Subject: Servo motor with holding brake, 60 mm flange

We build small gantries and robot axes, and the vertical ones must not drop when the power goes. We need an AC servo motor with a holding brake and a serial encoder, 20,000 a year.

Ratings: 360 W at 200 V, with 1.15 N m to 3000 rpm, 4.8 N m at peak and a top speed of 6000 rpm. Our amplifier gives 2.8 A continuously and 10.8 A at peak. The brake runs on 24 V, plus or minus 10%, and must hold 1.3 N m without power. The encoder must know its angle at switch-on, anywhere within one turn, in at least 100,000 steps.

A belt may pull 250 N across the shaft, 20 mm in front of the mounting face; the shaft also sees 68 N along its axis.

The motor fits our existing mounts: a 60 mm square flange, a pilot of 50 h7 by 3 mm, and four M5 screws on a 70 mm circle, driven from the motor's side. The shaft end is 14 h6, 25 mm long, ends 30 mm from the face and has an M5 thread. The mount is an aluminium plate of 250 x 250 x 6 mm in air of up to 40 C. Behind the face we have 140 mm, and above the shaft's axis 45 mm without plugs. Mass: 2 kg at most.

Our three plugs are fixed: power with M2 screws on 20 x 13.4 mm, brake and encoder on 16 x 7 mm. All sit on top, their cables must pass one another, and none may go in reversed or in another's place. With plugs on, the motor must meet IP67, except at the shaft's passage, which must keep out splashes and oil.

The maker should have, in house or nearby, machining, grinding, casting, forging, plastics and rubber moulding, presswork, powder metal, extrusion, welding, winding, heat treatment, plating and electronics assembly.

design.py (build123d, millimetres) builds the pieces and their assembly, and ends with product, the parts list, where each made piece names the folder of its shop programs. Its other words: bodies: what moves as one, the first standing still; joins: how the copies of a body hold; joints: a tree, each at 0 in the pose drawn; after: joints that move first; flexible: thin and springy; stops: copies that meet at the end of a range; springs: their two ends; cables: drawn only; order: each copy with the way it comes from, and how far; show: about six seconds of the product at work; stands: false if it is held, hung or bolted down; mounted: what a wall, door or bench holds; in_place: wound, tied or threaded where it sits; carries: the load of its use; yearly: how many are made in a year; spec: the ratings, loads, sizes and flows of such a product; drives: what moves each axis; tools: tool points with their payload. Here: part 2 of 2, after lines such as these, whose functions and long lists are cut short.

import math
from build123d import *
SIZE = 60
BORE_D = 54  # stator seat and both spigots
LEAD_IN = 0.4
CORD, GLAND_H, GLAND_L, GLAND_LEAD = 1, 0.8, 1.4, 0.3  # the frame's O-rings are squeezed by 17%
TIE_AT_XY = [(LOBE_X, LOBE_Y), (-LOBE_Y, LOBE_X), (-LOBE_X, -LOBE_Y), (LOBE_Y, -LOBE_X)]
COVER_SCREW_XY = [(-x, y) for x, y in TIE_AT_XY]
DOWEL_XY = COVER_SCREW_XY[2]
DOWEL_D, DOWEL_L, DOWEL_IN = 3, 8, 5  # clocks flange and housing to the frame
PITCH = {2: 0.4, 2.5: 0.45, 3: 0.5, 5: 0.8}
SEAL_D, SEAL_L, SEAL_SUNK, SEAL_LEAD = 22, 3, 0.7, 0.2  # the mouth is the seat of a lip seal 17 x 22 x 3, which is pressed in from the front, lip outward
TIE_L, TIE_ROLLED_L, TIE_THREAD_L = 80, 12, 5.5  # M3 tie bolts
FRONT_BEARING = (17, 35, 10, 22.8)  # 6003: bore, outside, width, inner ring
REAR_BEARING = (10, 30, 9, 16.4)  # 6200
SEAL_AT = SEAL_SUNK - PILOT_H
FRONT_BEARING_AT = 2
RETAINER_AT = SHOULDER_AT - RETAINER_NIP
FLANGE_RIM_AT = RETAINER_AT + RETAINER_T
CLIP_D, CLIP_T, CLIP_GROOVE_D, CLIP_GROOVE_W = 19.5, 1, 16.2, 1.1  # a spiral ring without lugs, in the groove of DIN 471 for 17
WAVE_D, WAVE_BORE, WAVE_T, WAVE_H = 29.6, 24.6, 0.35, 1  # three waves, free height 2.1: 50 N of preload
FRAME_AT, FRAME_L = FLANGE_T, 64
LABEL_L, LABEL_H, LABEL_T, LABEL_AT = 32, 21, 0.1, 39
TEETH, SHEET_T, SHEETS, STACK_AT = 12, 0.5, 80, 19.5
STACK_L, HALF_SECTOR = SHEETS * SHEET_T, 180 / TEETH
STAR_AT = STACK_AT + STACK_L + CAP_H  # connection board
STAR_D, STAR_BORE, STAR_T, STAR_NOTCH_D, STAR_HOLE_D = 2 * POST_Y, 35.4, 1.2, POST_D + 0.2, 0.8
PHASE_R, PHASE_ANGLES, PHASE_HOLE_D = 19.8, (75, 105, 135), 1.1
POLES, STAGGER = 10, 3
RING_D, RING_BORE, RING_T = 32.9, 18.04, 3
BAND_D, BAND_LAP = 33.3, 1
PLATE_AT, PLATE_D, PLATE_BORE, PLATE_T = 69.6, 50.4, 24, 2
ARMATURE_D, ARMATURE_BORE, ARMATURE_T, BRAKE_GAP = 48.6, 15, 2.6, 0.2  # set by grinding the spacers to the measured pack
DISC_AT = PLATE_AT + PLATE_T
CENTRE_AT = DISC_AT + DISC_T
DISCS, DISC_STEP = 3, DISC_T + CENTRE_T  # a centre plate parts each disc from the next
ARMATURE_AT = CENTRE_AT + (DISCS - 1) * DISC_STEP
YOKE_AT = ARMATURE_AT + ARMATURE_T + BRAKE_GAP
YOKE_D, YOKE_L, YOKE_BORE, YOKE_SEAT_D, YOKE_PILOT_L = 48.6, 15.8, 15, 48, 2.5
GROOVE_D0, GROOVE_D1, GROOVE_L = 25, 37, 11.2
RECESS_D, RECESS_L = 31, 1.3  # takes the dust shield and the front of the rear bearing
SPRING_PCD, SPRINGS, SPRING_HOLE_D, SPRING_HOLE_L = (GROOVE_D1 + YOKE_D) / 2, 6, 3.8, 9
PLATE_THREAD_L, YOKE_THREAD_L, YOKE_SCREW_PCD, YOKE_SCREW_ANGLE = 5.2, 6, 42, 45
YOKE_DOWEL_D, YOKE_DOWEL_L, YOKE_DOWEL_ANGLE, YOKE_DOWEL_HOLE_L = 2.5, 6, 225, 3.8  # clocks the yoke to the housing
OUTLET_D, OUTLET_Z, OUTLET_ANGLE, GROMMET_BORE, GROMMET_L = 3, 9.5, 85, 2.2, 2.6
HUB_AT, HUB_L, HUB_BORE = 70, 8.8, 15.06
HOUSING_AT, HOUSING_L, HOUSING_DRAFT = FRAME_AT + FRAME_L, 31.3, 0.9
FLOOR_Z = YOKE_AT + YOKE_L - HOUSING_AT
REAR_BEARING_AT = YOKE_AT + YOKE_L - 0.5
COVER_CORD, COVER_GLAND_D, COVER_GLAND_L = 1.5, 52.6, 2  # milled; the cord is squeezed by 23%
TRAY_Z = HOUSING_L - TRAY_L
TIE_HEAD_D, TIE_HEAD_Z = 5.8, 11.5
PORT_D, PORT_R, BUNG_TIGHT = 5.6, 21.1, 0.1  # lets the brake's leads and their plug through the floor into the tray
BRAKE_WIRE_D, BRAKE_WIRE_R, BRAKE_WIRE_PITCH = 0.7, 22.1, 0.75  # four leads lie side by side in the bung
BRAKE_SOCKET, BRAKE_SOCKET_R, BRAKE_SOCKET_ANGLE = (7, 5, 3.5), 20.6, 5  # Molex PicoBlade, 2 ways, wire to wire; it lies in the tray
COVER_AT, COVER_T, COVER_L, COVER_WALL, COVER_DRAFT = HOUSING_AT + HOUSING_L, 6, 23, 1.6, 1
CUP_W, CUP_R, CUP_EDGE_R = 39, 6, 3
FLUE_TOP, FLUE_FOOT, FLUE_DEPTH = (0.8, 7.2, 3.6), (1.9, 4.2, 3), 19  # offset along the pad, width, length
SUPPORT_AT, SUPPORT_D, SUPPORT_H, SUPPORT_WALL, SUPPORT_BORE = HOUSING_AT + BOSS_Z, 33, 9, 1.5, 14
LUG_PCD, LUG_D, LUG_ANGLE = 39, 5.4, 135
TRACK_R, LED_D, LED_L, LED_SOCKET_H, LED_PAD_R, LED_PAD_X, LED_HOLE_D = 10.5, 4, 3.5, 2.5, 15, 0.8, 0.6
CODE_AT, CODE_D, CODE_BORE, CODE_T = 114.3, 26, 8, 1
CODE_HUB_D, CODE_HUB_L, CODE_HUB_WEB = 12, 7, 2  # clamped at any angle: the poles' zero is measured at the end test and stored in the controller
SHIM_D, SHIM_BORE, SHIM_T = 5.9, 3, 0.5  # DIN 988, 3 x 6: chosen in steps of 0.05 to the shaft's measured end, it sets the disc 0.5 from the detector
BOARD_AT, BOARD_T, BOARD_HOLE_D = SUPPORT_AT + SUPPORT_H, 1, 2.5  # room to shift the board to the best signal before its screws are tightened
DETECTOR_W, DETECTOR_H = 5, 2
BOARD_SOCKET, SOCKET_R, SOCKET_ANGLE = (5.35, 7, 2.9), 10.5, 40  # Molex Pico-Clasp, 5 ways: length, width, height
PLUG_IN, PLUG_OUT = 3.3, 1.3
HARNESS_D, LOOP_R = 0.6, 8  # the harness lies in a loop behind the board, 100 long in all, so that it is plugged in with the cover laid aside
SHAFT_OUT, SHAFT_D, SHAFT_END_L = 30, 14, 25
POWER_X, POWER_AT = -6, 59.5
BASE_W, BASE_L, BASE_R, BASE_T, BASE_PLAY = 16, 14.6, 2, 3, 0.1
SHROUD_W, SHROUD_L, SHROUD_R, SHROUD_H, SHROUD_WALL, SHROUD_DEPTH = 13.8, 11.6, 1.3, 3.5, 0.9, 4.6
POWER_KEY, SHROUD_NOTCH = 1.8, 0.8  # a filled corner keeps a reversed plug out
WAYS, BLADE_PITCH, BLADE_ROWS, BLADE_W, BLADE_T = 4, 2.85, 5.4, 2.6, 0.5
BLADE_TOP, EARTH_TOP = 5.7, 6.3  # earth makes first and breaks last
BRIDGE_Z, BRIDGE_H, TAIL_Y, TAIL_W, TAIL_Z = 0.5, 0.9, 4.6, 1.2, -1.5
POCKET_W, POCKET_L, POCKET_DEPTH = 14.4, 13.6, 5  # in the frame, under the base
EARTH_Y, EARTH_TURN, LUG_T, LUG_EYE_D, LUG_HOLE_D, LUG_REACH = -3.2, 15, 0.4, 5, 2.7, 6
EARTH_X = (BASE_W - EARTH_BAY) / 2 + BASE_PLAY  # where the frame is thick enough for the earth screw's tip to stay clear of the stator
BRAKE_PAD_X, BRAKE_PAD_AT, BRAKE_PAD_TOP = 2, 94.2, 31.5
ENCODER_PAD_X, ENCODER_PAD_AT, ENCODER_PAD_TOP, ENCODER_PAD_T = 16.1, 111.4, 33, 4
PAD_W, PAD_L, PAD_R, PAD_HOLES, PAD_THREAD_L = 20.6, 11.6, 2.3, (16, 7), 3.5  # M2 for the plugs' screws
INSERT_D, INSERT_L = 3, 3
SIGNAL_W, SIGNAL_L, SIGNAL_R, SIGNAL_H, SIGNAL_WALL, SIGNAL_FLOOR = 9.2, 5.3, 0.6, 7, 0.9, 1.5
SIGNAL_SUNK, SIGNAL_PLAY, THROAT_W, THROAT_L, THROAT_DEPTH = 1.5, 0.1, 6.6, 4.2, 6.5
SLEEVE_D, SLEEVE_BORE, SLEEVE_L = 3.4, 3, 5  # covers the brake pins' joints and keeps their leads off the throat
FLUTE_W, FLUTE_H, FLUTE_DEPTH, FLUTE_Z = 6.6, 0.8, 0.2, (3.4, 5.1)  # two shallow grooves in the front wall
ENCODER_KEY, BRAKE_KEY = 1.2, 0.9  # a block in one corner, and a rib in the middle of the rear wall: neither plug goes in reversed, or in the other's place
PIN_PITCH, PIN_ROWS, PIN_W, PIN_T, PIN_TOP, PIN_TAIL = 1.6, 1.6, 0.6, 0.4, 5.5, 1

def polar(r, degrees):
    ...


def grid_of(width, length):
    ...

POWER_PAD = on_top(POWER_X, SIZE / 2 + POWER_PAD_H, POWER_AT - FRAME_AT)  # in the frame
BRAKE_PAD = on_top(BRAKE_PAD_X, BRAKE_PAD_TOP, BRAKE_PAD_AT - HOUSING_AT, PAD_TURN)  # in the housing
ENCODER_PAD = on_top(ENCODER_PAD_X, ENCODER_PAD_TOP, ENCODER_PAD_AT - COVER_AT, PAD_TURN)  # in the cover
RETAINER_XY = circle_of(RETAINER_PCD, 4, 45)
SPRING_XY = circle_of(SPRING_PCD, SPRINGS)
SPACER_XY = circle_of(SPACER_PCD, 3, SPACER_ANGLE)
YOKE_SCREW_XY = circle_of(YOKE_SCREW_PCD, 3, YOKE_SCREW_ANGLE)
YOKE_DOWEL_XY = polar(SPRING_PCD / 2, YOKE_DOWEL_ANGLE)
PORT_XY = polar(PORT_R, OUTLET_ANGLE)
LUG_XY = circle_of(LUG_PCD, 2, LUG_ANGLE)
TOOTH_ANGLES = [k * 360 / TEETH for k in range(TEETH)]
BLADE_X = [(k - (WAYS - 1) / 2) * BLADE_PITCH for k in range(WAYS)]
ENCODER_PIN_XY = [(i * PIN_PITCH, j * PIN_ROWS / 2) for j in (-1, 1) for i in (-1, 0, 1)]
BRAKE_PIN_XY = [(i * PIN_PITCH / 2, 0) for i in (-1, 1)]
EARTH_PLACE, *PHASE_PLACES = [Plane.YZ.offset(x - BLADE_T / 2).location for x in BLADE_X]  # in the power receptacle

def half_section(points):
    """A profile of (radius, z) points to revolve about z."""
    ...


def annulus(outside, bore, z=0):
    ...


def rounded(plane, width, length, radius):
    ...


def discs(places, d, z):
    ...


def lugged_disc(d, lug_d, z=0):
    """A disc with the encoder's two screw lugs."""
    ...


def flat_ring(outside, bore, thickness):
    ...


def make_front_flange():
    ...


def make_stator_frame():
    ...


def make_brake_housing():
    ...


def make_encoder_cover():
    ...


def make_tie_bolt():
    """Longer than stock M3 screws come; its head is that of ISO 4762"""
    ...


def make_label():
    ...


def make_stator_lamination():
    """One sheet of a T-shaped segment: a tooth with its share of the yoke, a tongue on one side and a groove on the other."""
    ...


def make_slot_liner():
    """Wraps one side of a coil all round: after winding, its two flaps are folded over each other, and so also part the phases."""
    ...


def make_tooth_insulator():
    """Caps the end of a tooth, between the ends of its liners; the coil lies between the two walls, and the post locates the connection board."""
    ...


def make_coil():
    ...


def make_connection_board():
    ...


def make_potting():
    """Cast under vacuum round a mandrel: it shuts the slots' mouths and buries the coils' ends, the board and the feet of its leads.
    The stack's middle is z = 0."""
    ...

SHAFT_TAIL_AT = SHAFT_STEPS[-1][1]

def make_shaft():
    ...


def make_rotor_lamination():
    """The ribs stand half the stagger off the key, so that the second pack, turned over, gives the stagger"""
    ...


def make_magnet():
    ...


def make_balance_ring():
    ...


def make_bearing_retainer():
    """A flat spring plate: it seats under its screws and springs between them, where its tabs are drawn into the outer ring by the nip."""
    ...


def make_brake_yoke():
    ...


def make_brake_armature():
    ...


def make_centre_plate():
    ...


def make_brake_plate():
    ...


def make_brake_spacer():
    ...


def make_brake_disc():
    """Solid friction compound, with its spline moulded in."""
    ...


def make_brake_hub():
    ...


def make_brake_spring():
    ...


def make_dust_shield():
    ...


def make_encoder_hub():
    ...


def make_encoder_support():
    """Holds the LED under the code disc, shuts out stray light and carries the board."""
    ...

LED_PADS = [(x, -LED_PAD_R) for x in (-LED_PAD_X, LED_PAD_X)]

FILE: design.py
def make_encoder_board():
    with BuildPart() as board:
        extrude(lugged_disc(SUPPORT_D, LUG_D), BOARD_T)
        extrude(discs(LUG_XY, BOARD_HOLE_D, 0), BOARD_T, mode=Mode.SUBTRACT)
        extrude(discs(LED_PADS, LED_HOLE_D, 0), BOARD_T, mode=Mode.SUBTRACT)
    return board.part


# ---- Receptacles

def twin_blade(top):
    """In its strip: x along the motor, y up from the base's underside."""
    with BuildPart() as contact:
        with BuildSketch() as flat:
            first = -(BLADE_ROWS + BLADE_W) / 2
            with Locations((first, BRIDGE_Z)):
                Rectangle(TAIL_Y + TAIL_W / 2 - first, BRIDGE_H, align=Align.MIN)
            with Locations((-BLADE_ROWS / 2, BRIDGE_Z), (BLADE_ROWS / 2, BRIDGE_Z)):
                Rectangle(BLADE_W, top - BRIDGE_Z, align=(Align.CENTER, Align.MIN))
            with Locations((TAIL_Y, TAIL_Z)):
                Rectangle(TAIL_W, BRIDGE_Z - TAIL_Z, align=(Align.CENTER, Align.MIN))
            fillet(flat.vertices(), 0.3)
        extrude(amount=BLADE_T)
    return contact.part


def make_power_contact():
    return twin_blade(BLADE_TOP)


def make_earth_contact():
    return twin_blade(EARTH_TOP)


def make_signal_contact():
    with BuildPart() as contact:
        with BuildSketch() as flat:
            with Locations((0, -PIN_TAIL)):
                Rectangle(PIN_W, PIN_TAIL + PIN_TOP, align=(Align.CENTER, Align.MIN))
            with Locations((0, SIGNAL_FLOOR / 2)):  # a shoulder that the moulding grips
                Rectangle(PIN_W + 0.3, SIGNAL_FLOOR / 2)
            fillet(flat.vertices().group_by(Axis.Y)[-1], 0.2)
        extrude(amount=PIN_T)
    return contact.part


def power_contacts():
    contact = make_power_contact()
    return [EARTH_PLACE * make_earth_contact(), *[place * contact for place in PHASE_PLACES]]


def pin_places(pins):
    return [Pos(x, y + PIN_T / 2) * Plane.XZ.location for x, y in pins]


def signal_contacts(pins):
    contact = make_signal_contact()
    return [place * contact for place in pin_places(pins)]


def make_power_receptacle():
    top, chamber = BASE_T + SHROUD_H, (SHROUD_L - 3 * SHROUD_WALL) / 2
    left, front = SHROUD_WALL - SHROUD_W / 2, SHROUD_WALL - SHROUD_L / 2
    with BuildPart() as body:
        extrude(rounded(Plane.XY, BASE_W, BASE_L, BASE_R), BASE_T, taper=0.6)
        extrude(rounded(Plane.XY.offset(BASE_T), SHROUD_W, SHROUD_L, SHROUD_R), SHROUD_H, taper=0.6)
        with BuildSketch(Plane.XY.offset(top)):
            with GridLocations(0, chamber + SHROUD_WALL, 1, 2):
                RectangleRounded(SHROUD_W - 2 * SHROUD_WALL, chamber, SHROUD_R - SHROUD_WALL)
            Polygon((left, front), (left + POWER_KEY, front), (left, front + POWER_KEY), align=None, mode=Mode.SUBTRACT)
        extrude(amount=-SHROUD_DEPTH, taper=0.6, mode=Mode.SUBTRACT)
        with Locations(*[(x, y, top) for x in (-BLADE_PITCH, BLADE_PITCH) for y in (0, chamber + SHROUD_WALL)]):  # notches in the divider and the rear wall
            Box(SHROUD_NOTCH, 2 * SHROUD_WALL, 2 * SHROUD_NOTCH, mode=Mode.SUBTRACT)
        add(power_contacts(), mode=Mode.SUBTRACT)
    return body.part


def make_lead_bung():
    """Pressed into the housing's port, it grips the brake's leads and keeps its dust from the encoder; a knife slit lets the leads into the slot"""
    with BuildPart() as bung:
        extrude(discs([(0, 0)], PORT_D + 2 * BUNG_TIGHT, 0), TRAY_Z - FLOOR_Z)
        chamfer(bung.edges().group_by(Axis.Z)[0], LEAD_IN)
        with BuildSketch(), Locations((BRAKE_WIRE_R - PORT_R, 0)):
            SlotCenterToCenter(3 * BRAKE_WIRE_PITCH, BRAKE_WIRE_D, rotation=90)
        extrude(amount=TRAY_Z - FLOOR_Z, mode=Mode.SUBTRACT)
    return bung.part


def keyed_receptacle(pins, key, key_x):
    """The shell of both small receptacles; a square key stands against the rear wall at that x."""
    width, length = SIGNAL_W - 2 * SIGNAL_WALL, SIGNAL_L - 2 * SIGNAL_WALL
    with BuildPart() as body:
        extrude(rounded(Plane.XY, SIGNAL_W, SIGNAL_L, SIGNAL_R), SIGNAL_H, taper=0.5)
        with BuildSketch(Plane.XY.offset(SIGNAL_H)):
            RectangleRounded(width, length, 0.3)
            with Locations((key_x, (length - key) / 2)):
                Rectangle(key, key, mode=Mode.SUBTRACT)
        extrude(amount=SIGNAL_FLOOR - SIGNAL_H, taper=0.5, mode=Mode.SUBTRACT)
        with Locations(*[(0, -SIGNAL_L / 2, z) for z in FLUTE_Z]):
            Box(FLUTE_W, 2 * FLUTE_DEPTH, FLUTE_H, mode=Mode.SUBTRACT)
        add(signal_contacts(pins), mode=Mode.SUBTRACT)
    return body.part


def make_signal_receptacle():
    return keyed_receptacle(ENCODER_PIN_XY, ENCODER_KEY, (SIGNAL_W - ENCODER_KEY) / 2 - SIGNAL_WALL)


def make_brake_receptacle():
    return keyed_receptacle(BRAKE_PIN_XY, BRAKE_KEY, 0)


# ---- Bought parts

def cap_screw(d, length, head_d, key):
    """ISO 4762"""
    with BuildPart() as screw:
        revolve(half_section([(0, -length), (0.38 * d, -length), (d / 2, 0.12 * d - length), (d / 2, 0), (head_d / 2, 0), (head_d / 2, 0.9 * d), (head_d / 2 - 0.1 * d, d), (0, d)]), Axis.Z)
        with BuildSketch(Plane.XY.offset(d)):
            RegularPolygon(key / 2, 6, major_radius=False)
        extrude(amount=-0.55 * d, mode=Mode.SUBTRACT)
    return screw.part


def round_head_screw(d, length, head_d, head_h, cross=False):
    """ISO 7380 with a hexagon socket, or ISO 7045 with a cross recess"""
    with BuildPart() as screw:
        revolve(half_section([(0, -length), (0.38 * d, -length), (d / 2, 0.12 * d - length), (d / 2, 0), (head_d / 2, 0), (head_d / 2, 0.3 * head_h),
                              (0.4 * head_d, 0.7 * head_h), (0.25 * head_d, head_h), (0, head_h)]), Axis.Z)
        with BuildSketch(Plane.XY.offset(head_h)):
            if cross:
                with PolarLocations(0, 2, angular_range=180):
                    Rectangle(d, 0.25 * d)
            else:
                RegularPolygon(0.3 * d, 6, major_radius=False)
        extrude(amount=-0.6 * head_h, mode=Mode.SUBTRACT)
    return screw.part


def bearing_ring(size, outer):
    bore, outside, width, inner = size
    with BuildPart() as ring:
        extrude(annulus(outside, inner + 0.4) if outer else annulus(inner, bore), width)
        if outer:
            chamfer(ring.edges().filter_by(GeomType.CIRCLE).group_by(SortBy.RADIUS)[-1], 0.3)
    return ring.part


def o_ring(bore, cord):
    with BuildPart() as ring:
        Torus((bore + cord) / 2, cord / 2)
    return ring.part


def make_shaft_seal():
    """As sold: its rubber case is 0.2 over the seat, and its lip 0.4 under the nominal shaft; the open side is +z."""
    shaft, r = FRONT_BEARING[0] / 2, SEAL_D / 2 + 0.1
    with BuildPart() as seal:
        revolve(half_section([(shaft + 0.4, 0), (r, 0), (r, SEAL_L), (r - 1, SEAL_L), (r - 1, 1), (shaft + 1.1, 1), (shaft + 0.7, SEAL_L - 0.5), (shaft - 0.2, SEAL_L - 0.8)]), Axis.Z)
    return seal.part


def make_circlip():
    with BuildPart() as clip:
        with BuildSketch():
            add(annulus(CLIP_D, CLIP_GROOVE_D))
            Rectangle(CLIP_T, CLIP_D, align=(Align.CENTER, Align.MIN), mode=Mode.SUBTRACT)
        extrude(amount=CLIP_T)
    return clip.part


def make_wave_washer():
    rise = (WAVE_H - WAVE_T) / 2
    rims = [Edge.make_spline([Vector(*polar(d / 2, a), rise * (1 + math.cos(math.radians(3 * a)))) for a in range(0, 360, 10)], periodic=True) for d in (WAVE_BORE, WAVE_D)]
    with BuildPart() as washer:
        add(Solid.extrude(Face.make_surface_from_curves(*rims), (0, 0, WAVE_T)))
    return washer.part


def make_dowel(d=DOWEL_D, length=DOWEL_L):
    with BuildPart() as dowel:
        extrude(discs([(0, 0)], d, 0), length)
        chamfer(dowel.edges().filter_by(GeomType.CIRCLE), d / 10)
    return dowel.part


def make_insert():
    with BuildPart() as insert:
        extrude(annulus(INSERT_D, 2), -INSERT_L)
    return insert.part


def make_earth_lug():
    with BuildPart() as lug:
        with BuildSketch():
            Circle(LUG_EYE_D / 2)
            Rectangle(LUG_REACH, 1.8, align=(Align.MAX, Align.CENTER))
            Circle(LUG_HOLE_D / 2, mode=Mode.SUBTRACT)
        extrude(amount=LUG_T)
        with Locations((-LUG_REACH, 0, 0)):
            Box(2.8, 1.8, 1.8, align=(Align.MIN, Align.CENTER, Align.MIN))
    return lug.part


def make_led():
    with BuildPart() as led:
        Cylinder(LED_D / 2, LED_L, align=(Align.CENTER, Align.CENTER, Align.MIN))
        fillet(led.edges().group_by(Axis.Z)[-1], 1.2)
    return led.part


def make_detector():
    with BuildPart() as detector:
        Box(DETECTOR_W, DETECTOR_W, DETECTOR_H, align=(Align.CENTER, Align.CENTER, Align.MAX))
    return detector.part


def wire_plug(size):
    """It leaves the socket of that size along +x; the rib keys it."""
    length, width, height = size
    with BuildPart() as plug:
        with Locations((length / 2 - PLUG_IN, 0, 0.5)):
            Box(PLUG_IN + PLUG_OUT, width - 1.6, height - 1.2, align=(Align.MIN, Align.CENTER, Align.MIN))
        with Locations((length / 2 - PLUG_IN, width / 5, height - 0.7)):
            Box(PLUG_IN, 0.8, 0.3, align=(Align.MIN, Align.CENTER, Align.MIN))
    return plug.part


def wire_socket(size):
    with BuildPart() as socket:
        Box(*size, align=(Align.CENTER, Align.CENTER, Align.MIN))
        add(wire_plug(size), mode=Mode.SUBTRACT)
    return socket.part



MOTOR = Plane((0, 0, SIZE / 2), x_dir=(-1, 0, 0), z_dir=(0, 1, 0)).location
OVER = Rot(0, 180, 0)


def at(station, xy=(0, 0), turn=0):
    return MOTOR * Pos(*xy, station) * Rot(0, 0, turn)


POWER = at(FRAME_AT) * POWER_PAD.location
POWER_BASE = POWER * Pos(0, 0, -BASE_T)
EARTH = POWER * Pos(EARTH_X, EARTH_Y, -POCKET_DEPTH) * Rot(0, 0, EARTH_TURN)
BRAKE_RECEPTACLE = at(HOUSING_AT) * BRAKE_PAD.offset(-SIGNAL_SUNK).location
ENCODER_RECEPTACLE = at(COVER_AT) * ENCODER_PAD.offset(-SIGNAL_SUNK).location
SOCKET = at(BOARD_AT + BOARD_T, polar(SOCKET_R, SOCKET_ANGLE), SOCKET_ANGLE)
OUTLET = at(YOKE_AT + OUTLET_Z, turn=OUTLET_ANGLE)
TRAY_AT = HOUSING_AT + TRAY_Z
BRAKE_CONNECTOR = at(TRAY_AT, polar(BRAKE_SOCKET_R, BRAKE_SOCKET_ANGLE), BRAKE_SOCKET_ANGLE + 90)
STACK_MIDDLE_AT, STACK_END_AT = STACK_AT + STACK_L / 2, STACK_AT + STACK_L
MAGNET_PLACES = [at(STACK_AT + 0.05 + row * STACK_L / 2, turn=90 + (k + 0.5) * 360 / POLES + (0.5 - row) * STAGGER) for row in (0, 1) for k in range(POLES)]
ROTOR_SHEET_PLACES = [at(STACK_AT + k * SHEET_T) if k < SHEETS / 2 else at(STACK_AT + (k + 1) * SHEET_T) * OVER for k in range(SHEETS)]

if __name__ == "__main__":
    stator_lamination, rotor_lamination, liner, insulator, coil = make_stator_lamination(), make_rotor_lamination(), make_slot_liner(), make_tooth_insulator(), make_coil()
    magnet, balance_ring, disc, centre_plate, spacer, spring = make_magnet(), make_balance_ring(), make_brake_disc(), make_centre_plate(), make_brake_spacer(), make_brake_spring()
    power_contact, signal_contact, insert, dowel = make_power_contact(), make_signal_contact(), make_insert(), make_dowel()
    tie_bolt, cover_screw, encoder_screw = make_tie_bolt(), cap_screw(3, 12, 5.5, 2.5), cap_screw(2, 16, 3.8, 1.5)
    retainer_screw, frame_ring = round_head_screw(2, 6, 4, 1.6, cross=True), o_ring(BORE_D, CORD)
    plate_screw, yoke_screw = round_head_screw(2.5, 16, 4.7, 1.4), round_head_screw(2.5, 8, 4.7, 1.4)
    assembly = Compound(children=[
        at(0) * make_front_flange(),  # Front flange-1
        at(FRAME_AT) * make_stator_frame(),  # Stator frame-1
        at(HOUSING_AT) * make_brake_housing(),  # Brake housing-1
        at(COVER_AT) * make_encoder_cover(),  # Encoder cover-1
        at(LABEL_AT, (SIZE / 2, 0)) * Rot(0, 90, 0) * make_label(),  # Label-1
        *[at(HOUSING_AT + TIE_HEAD_Z, xy) * tie_bolt for xy in TIE_AT_XY],  # Tie bolt
        *[at(COVER_AT + COVER_T, xy) * cover_screw for xy in COVER_SCREW_XY],  # Cover screw
        *[at(station, DOWEL_XY) * dowel for station in (FRAME_AT + DOWEL_IN - DOWEL_L, HOUSING_AT - DOWEL_IN)],  # Dowel
        *[at(station) * frame_ring for station in (FRAME_AT + GLAND_L / 2, HOUSING_AT - GLAND_L / 2)],  # Frame O-ring
        at(COVER_AT - COVER_GLAND_L / 2) * o_ring(50, COVER_CORD),  # Cover O-ring-1
        at(SEAL_AT + SEAL_L) * OVER * make_shaft_seal(),  # Shaft seal-1
        at(FRONT_BEARING_AT) * bearing_ring(FRONT_BEARING, True),  # Front bearing outer-1
        at(FRONT_BEARING_AT) * bearing_ring(FRONT_BEARING, False),  # Front bearing inner-1
        at(FRONT_BEARING_AT - CLIP_T) * make_circlip(),  # Circlip-1
        at(RETAINER_AT) * make_bearing_retainer(),  # Bearing retainer-1
        *[at(FLANGE_RIM_AT, xy) * retainer_screw for xy in RETAINER_XY],  # Retainer screw
        at(REAR_BEARING_AT) * bearing_ring(REAR_BEARING, True),  # Rear bearing outer-1
        at(REAR_BEARING_AT) * bearing_ring(REAR_BEARING, False),  # Rear bearing inner-1
        at(REAR_BEARING_AT + REAR_BEARING[2]) * make_wave_washer(),  # Wave washer-1
        *[at(STACK_AT + k * SHEET_T, turn=a) * stator_lamination for a in TOOTH_ANGLES for k in range(SHEETS)],  # Stator lamination
        *[at(STACK_MIDDLE_AT, turn=a) * side * liner for a in TOOTH_ANGLES for side in (Pos(), OVER)],  # Slot liner
        *[at(STACK_AT, turn=a) * OVER * insulator for a in TOOTH_ANGLES],  # Tooth insulator
        *[at(STACK_END_AT, turn=a) * insulator for a in TOOTH_ANGLES],  # Tooth insulator
        *[at(STACK_MIDDLE_AT, turn=a) * coil for a in TOOTH_ANGLES],  # Coil
        at(STAR_AT) * make_connection_board(),  # Connection board-1
        at(STACK_MIDDLE_AT) * make_potting(),  # Potting-1
        at(0) * make_shaft(),  # Shaft-1
        *[place * rotor_lamination for place in ROTOR_SHEET_PLACES],  # Rotor lamination
        *[place * magnet for place in MAGNET_PLACES],  # Magnet
        *[at(station) * balance_ring for station in (STACK_AT - RING_T, STACK_END_AT)],  # Balance ring
        at(STACK_AT - BAND_LAP) * flat_ring(BAND_D, RING_D + 0.04, STACK_L + 2 * BAND_LAP),  # Magnet band-1
        at(HUB_AT) * make_brake_hub(),  # Brake hub-1
        at(PLATE_AT) * make_brake_plate(),  # Brake plate-1
        *[at(DISC_AT + k * DISC_STEP) * disc for k in range(DISCS)],  # Brake disc
        *[at(CENTRE_AT + k * DISC_STEP) * centre_plate for k in range(DISCS - 1)],  # Centre plate
        at(ARMATURE_AT) * make_brake_armature(),  # Brake armature-1
        at(YOKE_AT) * make_brake_yoke(),  # Brake yoke-1
        at(YOKE_AT + 0.5) * flat_ring(GROOVE_D1 - 0.2, GROOVE_D0 + 0.2, GROOVE_L - 0.5),  # Brake coil-1
        OUTLET * Pos(GROOVE_D1 / 2 + 0.2, 0) * Rot(0, 90, 0) * flat_ring(OUTLET_D, GROMMET_BORE, GROMMET_L),  # Lead grommet-1
        *[at(YOKE_AT - BRAKE_GAP, xy) * spring for xy in SPRING_XY],  # Brake spring
        *[at(DISC_AT, xy) * spacer for xy in SPACER_XY],  # Brake spacer
        *[at(PLATE_AT, xy) * OVER * plate_screw for xy in SPACER_XY],  # Plate screw
        *[at(TRAY_AT, xy) * yoke_screw for xy in YOKE_SCREW_XY],  # Yoke screw
        at(TRAY_AT - YOKE_DOWEL_L, YOKE_DOWEL_XY) * make_dowel(YOKE_DOWEL_D, YOKE_DOWEL_L),  # Yoke dowel-1
        at(HOUSING_AT + FLOOR_Z, PORT_XY, OUTLET_ANGLE) * make_lead_bung(),  # Lead bung-1
        BRAKE_CONNECTOR * wire_socket(BRAKE_SOCKET),  # Brake socket-1
        BRAKE_CONNECTOR * wire_plug(BRAKE_SOCKET),  # Brake plug-1
        at(YOKE_AT + YOKE_L - RECESS_L) * make_dust_shield(),  # Dust shield-1
        at(SUPPORT_AT) * make_encoder_support(),  # Encoder support-1
        at(SUPPORT_AT + SUPPORT_WALL, (0, -TRACK_R)) * make_led(),  # Encoder LED-1
        at(SHAFT_TAIL_AT) * flat_ring(SHIM_D, SHIM_BORE, SHIM_T),  # Hub shim-1
        at(CODE_AT + CODE_T - CODE_HUB_L) * make_encoder_hub(),  # Encoder hub-1
        at(CODE_AT) * flat_ring(CODE_D, CODE_BORE, CODE_T),  # Code disc-1
        at(CODE_AT + CODE_T) * round_head_screw(3, 8, 5.7, 1.65),  # Hub screw-1
        at(BOARD_AT) * make_encoder_board(),  # Encoder board-1
        at(BOARD_AT, (0, -TRACK_R)) * make_detector(),  # Detector-1
        SOCKET * wire_socket(BOARD_SOCKET),  # Board socket-1
        SOCKET * wire_plug(BOARD_SOCKET),  # Harness plug-1
        *[at(BOARD_AT + BOARD_T, xy) * encoder_screw for xy in LUG_XY],  # Encoder screw
        POWER_BASE * make_power_receptacle(),  # Power receptacle-1
        POWER_BASE * EARTH_PLACE * make_earth_contact(),  # Earth contact-1
        *[POWER_BASE * place * power_contact for place in PHASE_PLACES],  # Power contact
        EARTH * make_earth_lug(),  # Earth lug-1
        EARTH * Pos(0, 0, LUG_T) * round_head_screw(2.5, 4, 4.7, 1.4),  # Earth screw-1
        BRAKE_RECEPTACLE * make_brake_receptacle(),  # Brake receptacle-1
        BRAKE_RECEPTACLE * Pos(0, 0, -SLEEVE_L) * flat_ring(SLEEVE_D, SLEEVE_BORE, SLEEVE_L),  # Lead sleeve-1
        ENCODER_RECEPTACLE * make_signal_receptacle(),  # Signal receptacle-1
        *[BRAKE_RECEPTACLE * place * signal_contact for place in pin_places(BRAKE_PIN_XY)],  # Signal contact
        *[ENCODER_RECEPTACLE * place * signal_contact for place in pin_places(ENCODER_PIN_XY)],  # Signal contact
        *[ENCODER_RECEPTACLE * Pos(*xy, SIGNAL_SUNK) * insert for xy in grid_of(*PAD_HOLES)],  # Pad insert
    ])


def copies(name, last, first=1):
    return [f"{name}-{k}" for k in range(first, last + 1)]


def made(name, material, finish, **more):
    return name, {"folder": name.lower().replace(" ", "_"), "material": material, "finish": finish, **more}


def spot(place, x=0, y=0, z=0):
    return list((place * Pos(x, y, z)).position)


def lead(d, colour, *points):
    """An insulated wire through (place, point, direction) triples; all wiring stands still."""
    return {"d": d, "finish": f"{colour} plastic",
            "through": [["stator", spot(place, *p), list(((place * Pos(*way)).position - place.position).normalized())] for place, p, way in points]}


def phase_lead(colour, way, angle, approach):
    """From a contact's tail through the frame's window, in a bow behind the connection board, and at that heading into its hole."""
    hole, run, x, board = Vector(*polar(PHASE_R, angle)), Vector(*polar(1, approach)), POWER_X - BLADE_X[way], at(STAR_AT + STAR_T)
    gap, crest = math.sqrt(((STAR_D + BORE_D) / 4) ** 2 - x ** 2), hole - run * 3
    return lead(1, colour, (POWER_BASE, (BLADE_X[way], TAIL_Y, TAIL_Z), (0, 0.2, -1)), (board, (x, gap, 0.7), (0, -1, 1.4)),
                (board, (crest.X, crest.Y, 3), (run.X, run.Y, 0)), (board, (hole.X, hole.Y, 0), (0, 0, -1)))


def through_bung(offset):
    return [(at(station, turn=OUTLET_ANGLE), (BRAKE_WIRE_R, offset, 0), (0, 0, 1)) for station in (HOUSING_AT + FLOOR_Z - 1, TRAY_AT)]


def round_tray(angle, r, height):
    return at(TRAY_AT, turn=angle), (r, 0, height), (0, -1, 0)


def coil_lead(side):
    """From the brake's coil through the grommet and the bung, and round the tray to the plug."""
    offset, (length, _, height) = side * BRAKE_WIRE_PITCH / 2, BRAKE_SOCKET
    return lead(BRAKE_WIRE_D, "yellow", *[(OUTLET, (r, offset, 0), (1, 0, 0)) for r in (GROOVE_D1 / 2 - 0.1, BRAKE_WIRE_R - 2.2)],
                (OUTLET, (BRAKE_WIRE_R, offset, 2.2), (0, 0, 1)), *through_bung(offset), round_tray(OUTLET_ANGLE - 10, BRAKE_WIRE_R + offset, 3),
                round_tray(YOKE_SCREW_ANGLE, BRAKE_WIRE_R + offset, 2.6), (BRAKE_CONNECTOR, (length / 2 + PLUG_OUT, -1.6 * offset, height / 2), (-1, 0, 0)))


def receptacle_lead(side, pin):
    """From the brake's receptacle down the throat, through the bung, and over the socket into its far end, with slack to lift it out."""
    offset, across, (length, _, height), over = 1.5 * side * BRAKE_WIRE_PITCH, -0.6 * side, BRAKE_SOCKET, 6.2
    bend = (over - height / 2) / 2
    return lead(BRAKE_WIRE_D, "yellow", (BRAKE_RECEPTACLE, (*pin, -PIN_TAIL), (0, 0, -1)), (at(BRAKE_PAD_AT, turn=OUTLET_ANGLE), (BRAKE_WIRE_R + 2.4, offset, 0), (-1, 0, 0)),
                *through_bung(offset), *[round_tray(angle, BRAKE_SOCKET_R - across, over) for angle in (OUTLET_ANGLE - 20, YOKE_SCREW_ANGLE - 10)],
                *[(BRAKE_CONNECTOR, (x - length / 2, across, z), way) for x, z, way in ((0, over, (-1, 0, 0)), (-bend, over - bend, (0, 0, -1)), (0, height / 2, (1, 0, 0)))])

def encoder_lead(colour, way, pin):
    """From the plug back over its socket, in a loop behind the board, forward beside the support and up the chimney."""
    mouth, across, (x, y), bend = BOARD_SOCKET[0] / 2 + PLUG_OUT, way - 2, ENCODER_PIN_XY[pin], 3 * HARNESS_D
    middle, r, height = -SOCKET_R - 2, LOOP_R + 0.7 * across, 1.4 + 2 * bend
    edge, beside = SUPPORT_D / 2 + 0.5 - SOCKET_R, -4.6 - 0.7 * across
    flue = at(COVER_AT) * ENCODER_PAD.location * Pos(FLUE_FOOT[0] - 0.2, 0, CUP_W / 2 - ENCODER_PAD_TOP)
    loop = [((mouth, across, 1.4), (1, 0, 0)), ((mouth + bend, across, 1.4 + bend), (0, 0, 1)), ((mouth, across, height), (-1, 0, 0)),
            ((middle, r, height), (-1, 0, 0)), ((middle - r, 0, height), (0, -1, 0)), ((middle, -r, height), (1, 0, 0)),
            ((edge - bend, beside, height), (1, 0, 0)), ((edge, beside, height - bend), (0, 0, -1)), ((edge, beside, -2), (0, 0, -1))]
    return lead(HARNESS_D, colour, *[(SOCKET, *step) for step in loop], (flue, (0.7 * x, 0.7 * y, -3), (0, 0, 1)), (ENCODER_RECEPTACLE, (x, y, -PIN_TAIL), (0, 0, 1)))


def put(names, side, travel, **more):
    return {"put": [names] if isinstance(names, str) else names, "from": side, "travel": travel, **more}


def outward(angle):
    x, y = polar(1, angle)
    return [-x, 0, y]


def overmoulded(group, contacts, body, *after):
    """The body is moulded round its contacts"""
    return {"group": group, "steps": [{"put": contacts}, put(body, ABOVE, 10), *after]}


def wound_segment(k):
    """A tooth is stacked, insulated and layer-wound while it is open on both sides."""
    first, *rest = SEGMENTS[k]
    return {"group": f"segment {k + 1}", "steps": [
        {"put": [first]}, *[put(sheet, REAR, 5) for sheet in rest], put(FRONT_CAPS[k], FRONT, 8), put(REAR_CAPS[k], REAR, 8),
        put(LINERS[2 * k:2 * k + 2], REAR, 50), {"put": [COILS[k]], "in_place": "wound"}]}


FRONT, REAR, ABOVE, BELOW, LEFT = [0, -1, 0], [0, 1, 0], [0, 0, 1], [0, 0, -1], [-1, 0, 0]
SEGMENTS = [copies("Stator lamination", (k + 1) * SHEETS, k * SHEETS + 1) for k in range(TEETH)]
ROTOR_SHEETS, LINERS, COILS, MAGNETS = copies("Rotor lamination", SHEETS), copies("Slot liner", 2 * TEETH), copies("Coil", TEETH), copies("Magnet", 2 * POLES)
FRONT_CAPS, REAR_CAPS = copies("Tooth insulator", TEETH), copies("Tooth insulator", 2 * TEETH, TEETH + 1)
POWER_BLADES = ["Earth contact-1", *copies("Power contact", WAYS - 1)]
PINS = copies("Signal contact", len(BRAKE_PIN_XY + ENCODER_PIN_XY))
BRAKE_PINS, ENCODER_PINS = PINS[:len(BRAKE_PIN_XY)], PINS[len(BRAKE_PIN_XY):]

product = {
    "name": "AC servo motor with holding brake, 60 mm flange, 360 W",
    "yearly": 20000,
    "pieces": dict([
        made("Front flange", "aluminium A380", "aluminium"),
        made("Stator frame", "aluminium 6063-T6", "black paint"),
        made("Brake housing", "aluminium A380", "cast aluminium"),
        made("Encoder cover", "PBT-GF30 V0", "black plastic"),
        made("Tie bolt", "bolt steel 23MnB4", "zinc steel", threads=[{"male": True, "d": 3, "pitch": PITCH[3], "from": [0, 0, TIE_ROLLED_L - TIE_L], "to": [0, 0, -TIE_L]}]),
        made("Label", "PET", "white plastic"),
        made("Shaft", "steel C45", "steel"),
        made("Bearing retainer", "spring steel", "blackened steel", flexible=True),
        made("Stator lamination", "electrical steel M400-50A", "steel"),
        made("Tooth insulator", "PPS-GF40", "#d8cfb4 plastic"),
        made("Connection board", "FR4", "green plastic"),
        made("Rotor lamination", "electrical steel M400-50A", "steel"),
        made("Balance ring", "brass C360", "brass"),
        made("Brake hub", "sintered steel", "steel"),
        made("Brake plate", "steel DC01", "zinc steel"),
        made("Brake disc", "bakelite", "#4a3b2c plastic"),  # a resin-bonded friction compound
        made("Centre plate", "stainless steel 430", "stainless steel"),
        made("Brake armature", "steel DC01", "zinc steel"),
        made("Brake yoke", "sintered steel", "blackened steel"),  # pure iron powder, steam-treated
        made("Brake spring", "spring steel", "steel"),
        made("Brake spacer", "cold-heading steel C10C", "zinc steel"),
        made("Dust shield", "galvanised steel DX51D", "zinc steel"),
        made("Encoder support", "PBT-GF30", "black plastic"),
        made("Encoder hub", "aluminium 6061-T6", "aluminium"),
        made("Encoder board", "FR4", "green plastic"),
        made("Power receptacle", "PBT-GF30 V0", "black plastic"),
        made("Power contact", "brass C260", "gold"),
        made("Earth contact", "brass C260", "gold"),
        made("Lead bung", "rubber NBR", "black rubber"),
        made("Signal receptacle", "PBT-GF30 V0", "black plastic"),
        made("Brake receptacle", "PBT-GF30 V0", "black plastic"),
        made("Signal contact", "phosphor bronze", "gold"),
        ("Coil", {"bought": "enamelled copper wire 0.5 mm, class F: winding of 48 turns, 200 V 2.8 A", "material": "copper", "finish": "copper", "grams": 8.9}),
        ("Slot liner", {"bought": "slot insulation, creased PEN polyester film 0.125, class F", "material": "PET", "finish": "white plastic", "grams": 0.15, "flexible": True}),
        ("Potting", {"bought": "epoxy potting resin, filled, class F", "material": "bakelite", "finish": "black plastic", "grams": 22}),
        ("Magnet", {"bought": "NdFeB arc magnet N48UH, nickel-plated", "material": "steel", "finish": "nickel", "grams": 3}),
        ("Magnet band", {"bought": "glass-fibre yarn, wetted with epoxy", "material": "glass", "finish": "clear", "grams": 2}),
        ("Brake coil", {"bought": "self-bonding copper wire 0.19 mm: coil of 1290 turns, 24 V 0.32 A", "material": "copper", "finish": "copper", "grams": 32}),
        ("Lead grommet", {"bought": "silicone sleeve grommet 3 x 2.2 x 2.6", "material": "silicone", "finish": "white rubber", "grams": 0.01}),
        ("Lead sleeve", {"bought": "FKM insulating sleeve 3.4 x 3 x 5", "material": "rubber FKM", "finish": "black rubber", "grams": 0.02}),
        ("Front bearing outer", {"bought": "BEARING 6003"}),
        ("Front bearing inner", {"bought": "BEARING 6003"}),
        ("Rear bearing outer", {"bought": "BEARING 6200"}),
        ("Rear bearing inner", {"bought": "BEARING 6200"}),
        ("Shaft seal", {"bought": "lip seal VC 17 x 22 x 3, NBR", "material": "rubber NBR", "finish": "black rubber", "grams": 1}),
        ("Circlip", {"bought": "spiral circlip for a 17 shaft, two turns of 0.5", "material": "spring steel", "finish": "blackened steel", "grams": 0.7, "flexible": True}),
        ("Wave washer", {"bought": "wave washer 24.6 x 29.6 x 0.35, free height 2.1", "material": "spring steel", "finish": "steel", "grams": 0.6, "flexible": True}),
        ("Frame O-ring", {"bought": "ORING 54x1", "material": "rubber NBR"}),
        ("Cover O-ring", {"bought": "ORING 50x1.5", "material": "rubber NBR"}),
        ("Code disc", {"bought": "encoder code disc, chrome on glass, 26 x 8 x 1", "material": "glass", "finish": "clear", "grams": 1.2}),
        ("Encoder LED", {"bought": "infrared LED 850 nm with lens, 1.5 V 20 mA, 125 C", "material": "PC", "finish": "clear", "grams": 0.1}),
        ("Detector", {"bought": "opto-encoder sensor chip, 17 bits, QFN-32 with reticle, 5 x 5 x 2, 3.3 V 15 mA, 125 C", "material": "bakelite", "finish": "black plastic",
                      "grams": 0.1}),
        ("Board socket", {"bought": "Molex Pico-Clasp connector, 5 ways, 50 V 1 A, 105 C", "material": "PA6", "finish": "#e8e0c8 plastic", "grams": 0.1}),
        ("Harness plug", {"bought": "Molex Pico-Clasp connector, 5 ways, 50 V 1 A, 105 C", "material": "PA6", "finish": "white plastic", "grams": 0.1}),
        *[(name, {"bought": "Molex PicoBlade wire-to-wire connector, 2 ways, 125 V 1 A, 105 C", "material": "PA6", "finish": "white plastic", "grams": 0.1})
          for name in ("Brake socket", "Brake plug")],
        ("Hub shim", {"bought": "shim ring DIN 988 3 x 6 x 0.5", "material": "spring steel", "finish": "steel", "grams": 0.08}),
        ("Earth lug", {"bought": "ring terminal M2.5 with locking teeth, 0.5 mm2", "material": "brass C260", "finish": "tin", "grams": 0.13}),
        ("Pad insert", {"bought": "INSERT M2x3"}),
        ("Dowel", {"bought": "ISO2338 3x8"}),
        ("Yoke dowel", {"bought": "ISO2338 2.5x6"}),
        ("Cover screw", {"bought": "ISO4762 M3x12", "finish": "blackened steel"}),
        ("Encoder screw", {"bought": "ISO4762 M2x16"}),
        ("Retainer screw", {"bought": "ISO7045 M2x6"}),
        ("Earth screw", {"bought": "ISO7380 M2.5x4"}),
        ("Plate screw", {"bought": "ISO7380 M2.5x16"}),
        ("Yoke screw", {"bought": "ISO7380 M2.5x8"}),
        ("Hub screw", {"bought": "ISO7380 M3x8"}),
    ]),
    "bodies": {
        "stator": ["Front flange-1"],
        "rotor": ["Shaft-1", *ROTOR_SHEETS, *MAGNETS, *copies("Balance ring", 2), "Magnet band-1", "Front bearing inner-1", "Rear bearing inner-1", "Circlip-1",
                  "Brake hub-1", *copies("Brake disc", DISCS), "Hub shim-1", "Encoder hub-1", "Code disc-1", "Hub screw-1"],
        "armature": ["Brake armature-1"],
    },
    "joins": [
        # All stacks are bonded sheet to sheet by their varnish, and retaining compound holds the rotor's on its keyed seat.
        *[[a, b, "glue"] for stack in (*SEGMENTS, ROTOR_SHEETS) for a, b in zip(stack, stack[1:])],
        *[[sheet, "Shaft-1", "glue"] for sheet in (ROTOR_SHEETS[0], ROTOR_SHEETS[-1])],
        *[[segment[end], "Potting-1", "glue"] for segment in SEGMENTS for end in (0, -1)],
        *[[name, "Potting-1", "glue"] for name in ("Stator frame-1", "Connection board-1", *FRONT_CAPS, *REAR_CAPS)],
        *[[coil, cap, "tie"] for coil, cap in zip(COILS, REAR_CAPS)],
        *[[COILS[k // 2], liner, "glue"] for k, liner in enumerate(LINERS)],
        *[[coil, "Connection board-1", "solder"] for coil in COILS],
        *[[magnet, "Magnet band-1", "glue"] for magnet in MAGNETS],
        *[[ring, other, "glue"] for ring in copies("Balance ring", 2) for other in ("Shaft-1", "Magnet band-1")],
        ["Front bearing inner-1", "Shaft-1", "press"], ["Rear bearing inner-1", "Shaft-1", "press"], ["Shaft seal-1", "Front flange-1", "press"],
        ["Brake hub-1", "Shaft-1", "glue"], *[[name, "Brake yoke-1", "glue"] for name in ("Brake coil-1", "Lead grommet-1", "Dust shield-1")],
        ["Code disc-1", "Encoder hub-1", "glue"], ["Encoder LED-1", "Encoder support-1", "glue"],
        ["Detector-1", "Encoder board-1", "solder"], ["Board socket-1", "Encoder board-1", "solder"],
        *[[body, contact, "overmould"] for body, contacts in (("Power receptacle-1", POWER_BLADES), ("Brake receptacle-1", BRAKE_PINS), ("Signal receptacle-1", ENCODER_PINS))
          for contact in contacts],
        # Epoxy fills the gap all round each receptacle, and seals it.
        ["Power receptacle-1", "Stator frame-1", "glue"], ["Brake receptacle-1", "Brake housing-1", "glue"], ["Signal receptacle-1", "Encoder cover-1", "glue"],
        ["Lead sleeve-1", "Brake receptacle-1", "glue"], ["Brake socket-1", "Brake housing-1", "glue"],  # the socket on a spot that peels off
        *[[insert, "Encoder cover-1", "press"] for insert in copies("Pad insert", 4)],  # knurled, and melted in hot
        *[[dowel, "Stator frame-1", "press"] for dowel in copies("Dowel", 2)], ["Yoke dowel-1", "Brake housing-1", "press"],
        *[[screw, into, "glue"] for name, count, into in (("Tie bolt", 4, "Front flange-1"), ("Retainer screw", 4, "Front flange-1"), ("Plate screw", 3, "Brake yoke-1"),
                                                          ("Yoke screw", 3, "Brake yoke-1"), ("Hub screw", 1, "Shaft-1"), ("Encoder screw", 2, "Brake housing-1"),
                                                          ("Cover screw", 4, "Brake housing-1")) for screw in copies(name, count)],
        ["Lead bung-1", "Brake housing-1", "press"], ["Label-1", "Stator frame-1", "glue"],
    ],
    "joints": [
        {"name": "brake release", "type": "slide", "on": "stator", "moves": "armature", "at": spot(at(ARMATURE_AT)), "axis": REAR, "range": [0, BRAKE_GAP]},
        {"name": "shaft", "type": "hinge", "on": "stator", "moves": "rotor", "at": spot(at(0)), "axis": FRONT, "after": {"brake release": BRAKE_GAP}},
    ],
    "stops": [{"joint": "brake release", "at": 0, "between": ["Brake armature-1", "Brake disc-3"]},
              {"joint": "brake release", "at": BRAKE_GAP, "between": ["Brake armature-1", "Brake yoke-1"]}],
    "springs": [{"copy": name, "from": ["stator", spot(at(YOKE_AT + SPRING_HOLE_L, xy))], "to": ["armature", spot(at(YOKE_AT - BRAKE_GAP, xy))]}
                for name, xy in zip(copies("Brake spring", SPRINGS), SPRING_XY)],
    "drives": [{"joint": "shaft", "by": ["Coil-1", "Magnet-1"], "rated": 1.15, "peak": 4.8, "speed": 36000, "brake": True}],
    # A motor carries no payload: this is the 250 N that a belt may pull across the shaft
    "tools": [{"on": "Shaft-1", "at": spot(at(-20)), "payload_kg": 25}],
    # The motor is never on the mains: the amplifier and the brake supply outside hold the fuses, the overload trip and the surge suppressor,
    # and the emergency stop cuts both.
    # 200 V, three phases, 2.8 A (10.8 A peak): power receptacle ways 2 to 4, red, white and black leads, connection board, coils in star.
    # Earth: power receptacle way 1, green lead, ring lug on its own screw in the frame.
    # 24 V, 0.32 A: brake receptacle, two yellow leads, keyed socket and plug in the housing's tray, two yellow leads, brake coil.
    # 5 V, 0.1 A: encoder receptacle, harness (5 V, 0 V, RS-485 pair, shield), encoder board, which feeds the detector and, by two leads, the LED.
    # The harness is threaded down the flue, and the brake receptacle's leads through the port, before their crimped ends are clicked into plug and socket.
    "cables": [
        phase_lead("red", 1, PHASE_ANGLES[0], -15), phase_lead("white", 2, PHASE_ANGLES[1], -70), phase_lead("black", 3, PHASE_ANGLES[2], -115),
        lead(1, "green", (POWER_BASE, (BLADE_X[0], TAIL_Y - TAIL_W / 2, TAIL_Z + 0.5), (-0.7, -1, 0)), (POWER_BASE, (BLADE_X[0] - 1.8, -1.2, TAIL_Z + 0.5), (0, -1, 0)),
             (EARTH, (-LUG_REACH, 0, 0.9), (1, 0, 0))),
        *[wire for side, pin in zip((-1, 1), BRAKE_PIN_XY) for wire in (coil_lead(side), receptacle_lead(side, pin))],
        *[encoder_lead(colour, way, pin) for way, (colour, pin) in enumerate((("red", 0), ("black", 3), ("brown", 1), ("blue", 4), ("green", 2)))],
        *[lead(0.5, colour, (at(SUPPORT_AT + SUPPORT_WALL), (x, 0.2 - TRACK_R - LED_D / 2, 0.6), (0, -1, 0)), (at(SUPPORT_AT + SUPPORT_WALL), (x, y, 3.3), (0, 0, 1)),
               (at(BOARD_AT), (x, y, 0), (0, 0, 1))) for colour, (x, y) in zip(("red", "black"), LED_PADS)],
    ],
    "order": [
        {"put": ["Front flange-1"]},
        put(["Front bearing inner-1", "Front bearing outer-1"], REAR, 16),
        put("Bearing retainer-1", REAR, 6),
        put(copies("Retainer screw", 4), REAR, 12),
        put("Frame O-ring-1", REAR, 10),
        *[wound_segment(k) for k in range(TEETH)],
        {"group": "stator", "steps": [{"put": ["@segment 1"]}, *[put(f"@segment {k + 1}", REAR, 60) for k in range(1, TEETH)], put("Connection board-1", REAR, 8)]},
        overmoulded("power receptacle", POWER_BLADES, "Power receptacle-1"),
        {"group": "frame", "steps": [
            {"put": ["Stator frame-1"]},
            put("Dowel-1", FRONT, 10),
            put("Dowel-2", REAR, 10),
            put("@stator", REAR, 65),
            put("Earth lug-1", ABOVE, 8),
            put("Earth screw-1", ABOVE, 12),
            put("@power receptacle", ABOVE, 8),  # its phase leads go in ahead of it, and are soldered to the board from the open rear
            {"put": ["Potting-1"], "in_place": "poured"}]},
        put("@frame", REAR, 20),
        {"group": "brake", "steps": [  # a splined mandrel centres the discs and lines up their teeth until the springs clamp them
            {"put": ["Brake yoke-1"]},
            put("Brake coil-1", FRONT, 15),
            put("Lead grommet-1", outward(OUTLET_ANGLE), 10),
            put("Dust shield-1", REAR, 5),
            put(copies("Brake spring", SPRINGS), FRONT, 12),
            put("Brake armature-1", FRONT, 5),
            put(copies("Brake spacer", 3), FRONT, 10),
            put("Brake disc-3", FRONT, 10),
            put("Centre plate-2", FRONT, 10),
            put("Brake disc-2", FRONT, 10),
            put("Centre plate-1", FRONT, 10),
            put("Brake disc-1", FRONT, 10),
            put("Brake plate-1", FRONT, 5),
            put(copies("Plate screw", 3), FRONT, 20)]},
        {"group": "rotor", "steps": [
            {"put": ["Shaft-1"]},
            put("Balance ring-1", REAR, 100),
            *[put(sheet, REAR, 100) for sheet in ROTOR_SHEETS[:SHEETS // 2]],
            put(MAGNETS[:POLES], REAR, 25),
            *[put(sheet, REAR, 80) for sheet in ROTOR_SHEETS[SHEETS // 2:]],
            put(MAGNETS[POLES:], REAR, 25),
            put("Balance ring-2", REAR, 60),
            {"put": ["Magnet band-1"], "in_place": "wound"},
            put("Brake hub-1", REAR, 50),
            put("@brake", REAR, 50),  # slid on by hand force, until the discs have found the hub's teeth
            put(["Rear bearing inner-1", "Rear bearing outer-1"], REAR, 20)]},  # pressed by its inner ring, with the shaft's front shoulder on the anvil
        overmoulded("brake receptacle", BRAKE_PINS, "Brake receptacle-1", put("Lead sleeve-1", BELOW, 6)),
        {"group": "brake connector", "steps": [{"put": ["Brake socket-1"]}, put("Brake plug-1", outward(BRAKE_SOCKET_ANGLE + 90), 6)]},
        {"group": "housing", "steps": [  # both pairs of leads are threaded through the port while the housing is still empty
            {"put": ["Brake housing-1"]},
            put("Yoke dowel-1", REAR, 16),
            put("@brake receptacle", ABOVE, 12),
            put("Wave washer-1", FRONT, 40),
            put("@rotor", FRONT, 48),  # the bearing slides into its seat, and the yoke onto its dowel
            put(copies("Yoke screw", 3), REAR, 25),
            put("Lead bung-1", REAR, 14),
            put("@brake connector", REAR, 14)]},
        put("Frame O-ring-2", REAR, 10),
        # A guide rod in the shaft's end keeps the magnets off the stator. One sleeve pushes on the rear inner ring through the housing's lip,
        # and one backs the front inner ring through the flange's mouth, so that no ball takes the press.
        put("@housing", REAR, 110),
        put(copies("Tie bolt", 4), REAR, 110),
        put("Circlip-1", FRONT, 40),
        put("Shaft seal-1", FRONT, 40),
        put("Encoder support-1", REAR, 10),
        put("Encoder LED-1", REAR, 10),
        put("Hub shim-1", REAR, 8),
        put("Encoder hub-1", REAR, 12),
        put("Hub screw-1", REAR, 14),
        put("Code disc-1", REAR, 8),  # centred under a microscope while the shaft turns, then bonded
        {"group": "encoder board", "steps": [{"put": ["Encoder board-1"]}, put("Detector-1", FRONT, 5), put("Board socket-1", REAR, 5)]},
        put("@encoder board", REAR, 8),
        put(copies("Encoder screw", 2), REAR, 22),
        overmoulded("encoder receptacle", ENCODER_PINS, "Signal receptacle-1"),
        {"group": "cover", "steps": [{"put": ["Encoder cover-1"]}, put(copies("Pad insert", 4), ABOVE, 6), put("@encoder receptacle", ABOVE, 6), put("Cover O-ring-1", FRONT, 6)]},
        put("Harness plug-1", outward(SOCKET_ANGLE), 30),  # on the cover's harness, with the cover held beside the motor
        put("@cover", REAR, 25),
        put(copies("Cover screw", 4), REAR, 32),
        put("Label-1", LEFT, 5),
    ],
    "show": [{"move": {"brake release": BRAKE_GAP}, "seconds": 0.6}, {"move": {"shaft": 1080}, "seconds": 2}, {"move": {"shaft": 990}, "seconds": 0.7},
             {"move": {"shaft": 900}, "seconds": 0.7}, {"move": {"shaft": 0}, "seconds": 1.6}, {"move": {"brake release": 0}, "seconds": 0.6}],
    "stands": False,
    "mounted": ["Front flange-1"],
    "carries": [{"on": ["Shaft-1"], "newtons": 250}],
    # IP67 holds with the three plugs screwed on; as is usual for such motors, it leaves out the shaft's passage, whose seal keeps out splashes and oil.
    "spec": {"grams": 1725, "size": [156.3, 60, 68.5], "volts": 200, "watts": 360, "ip": 67, "mates": [["Front flange-1", "PCD 70"], ["Shaft-1", "M5"]],
             "loads": [{"joint": "shaft", "newton_metres": 4.8}, {"on": "Shaft-1", "newtons": 250, "way": [0, 0, -1], "at": spot(at(-20))},
                       {"on": "Shaft-1", "newtons": 68, "way": REAR, "at": spot(at(-SHAFT_OUT))}]},
}
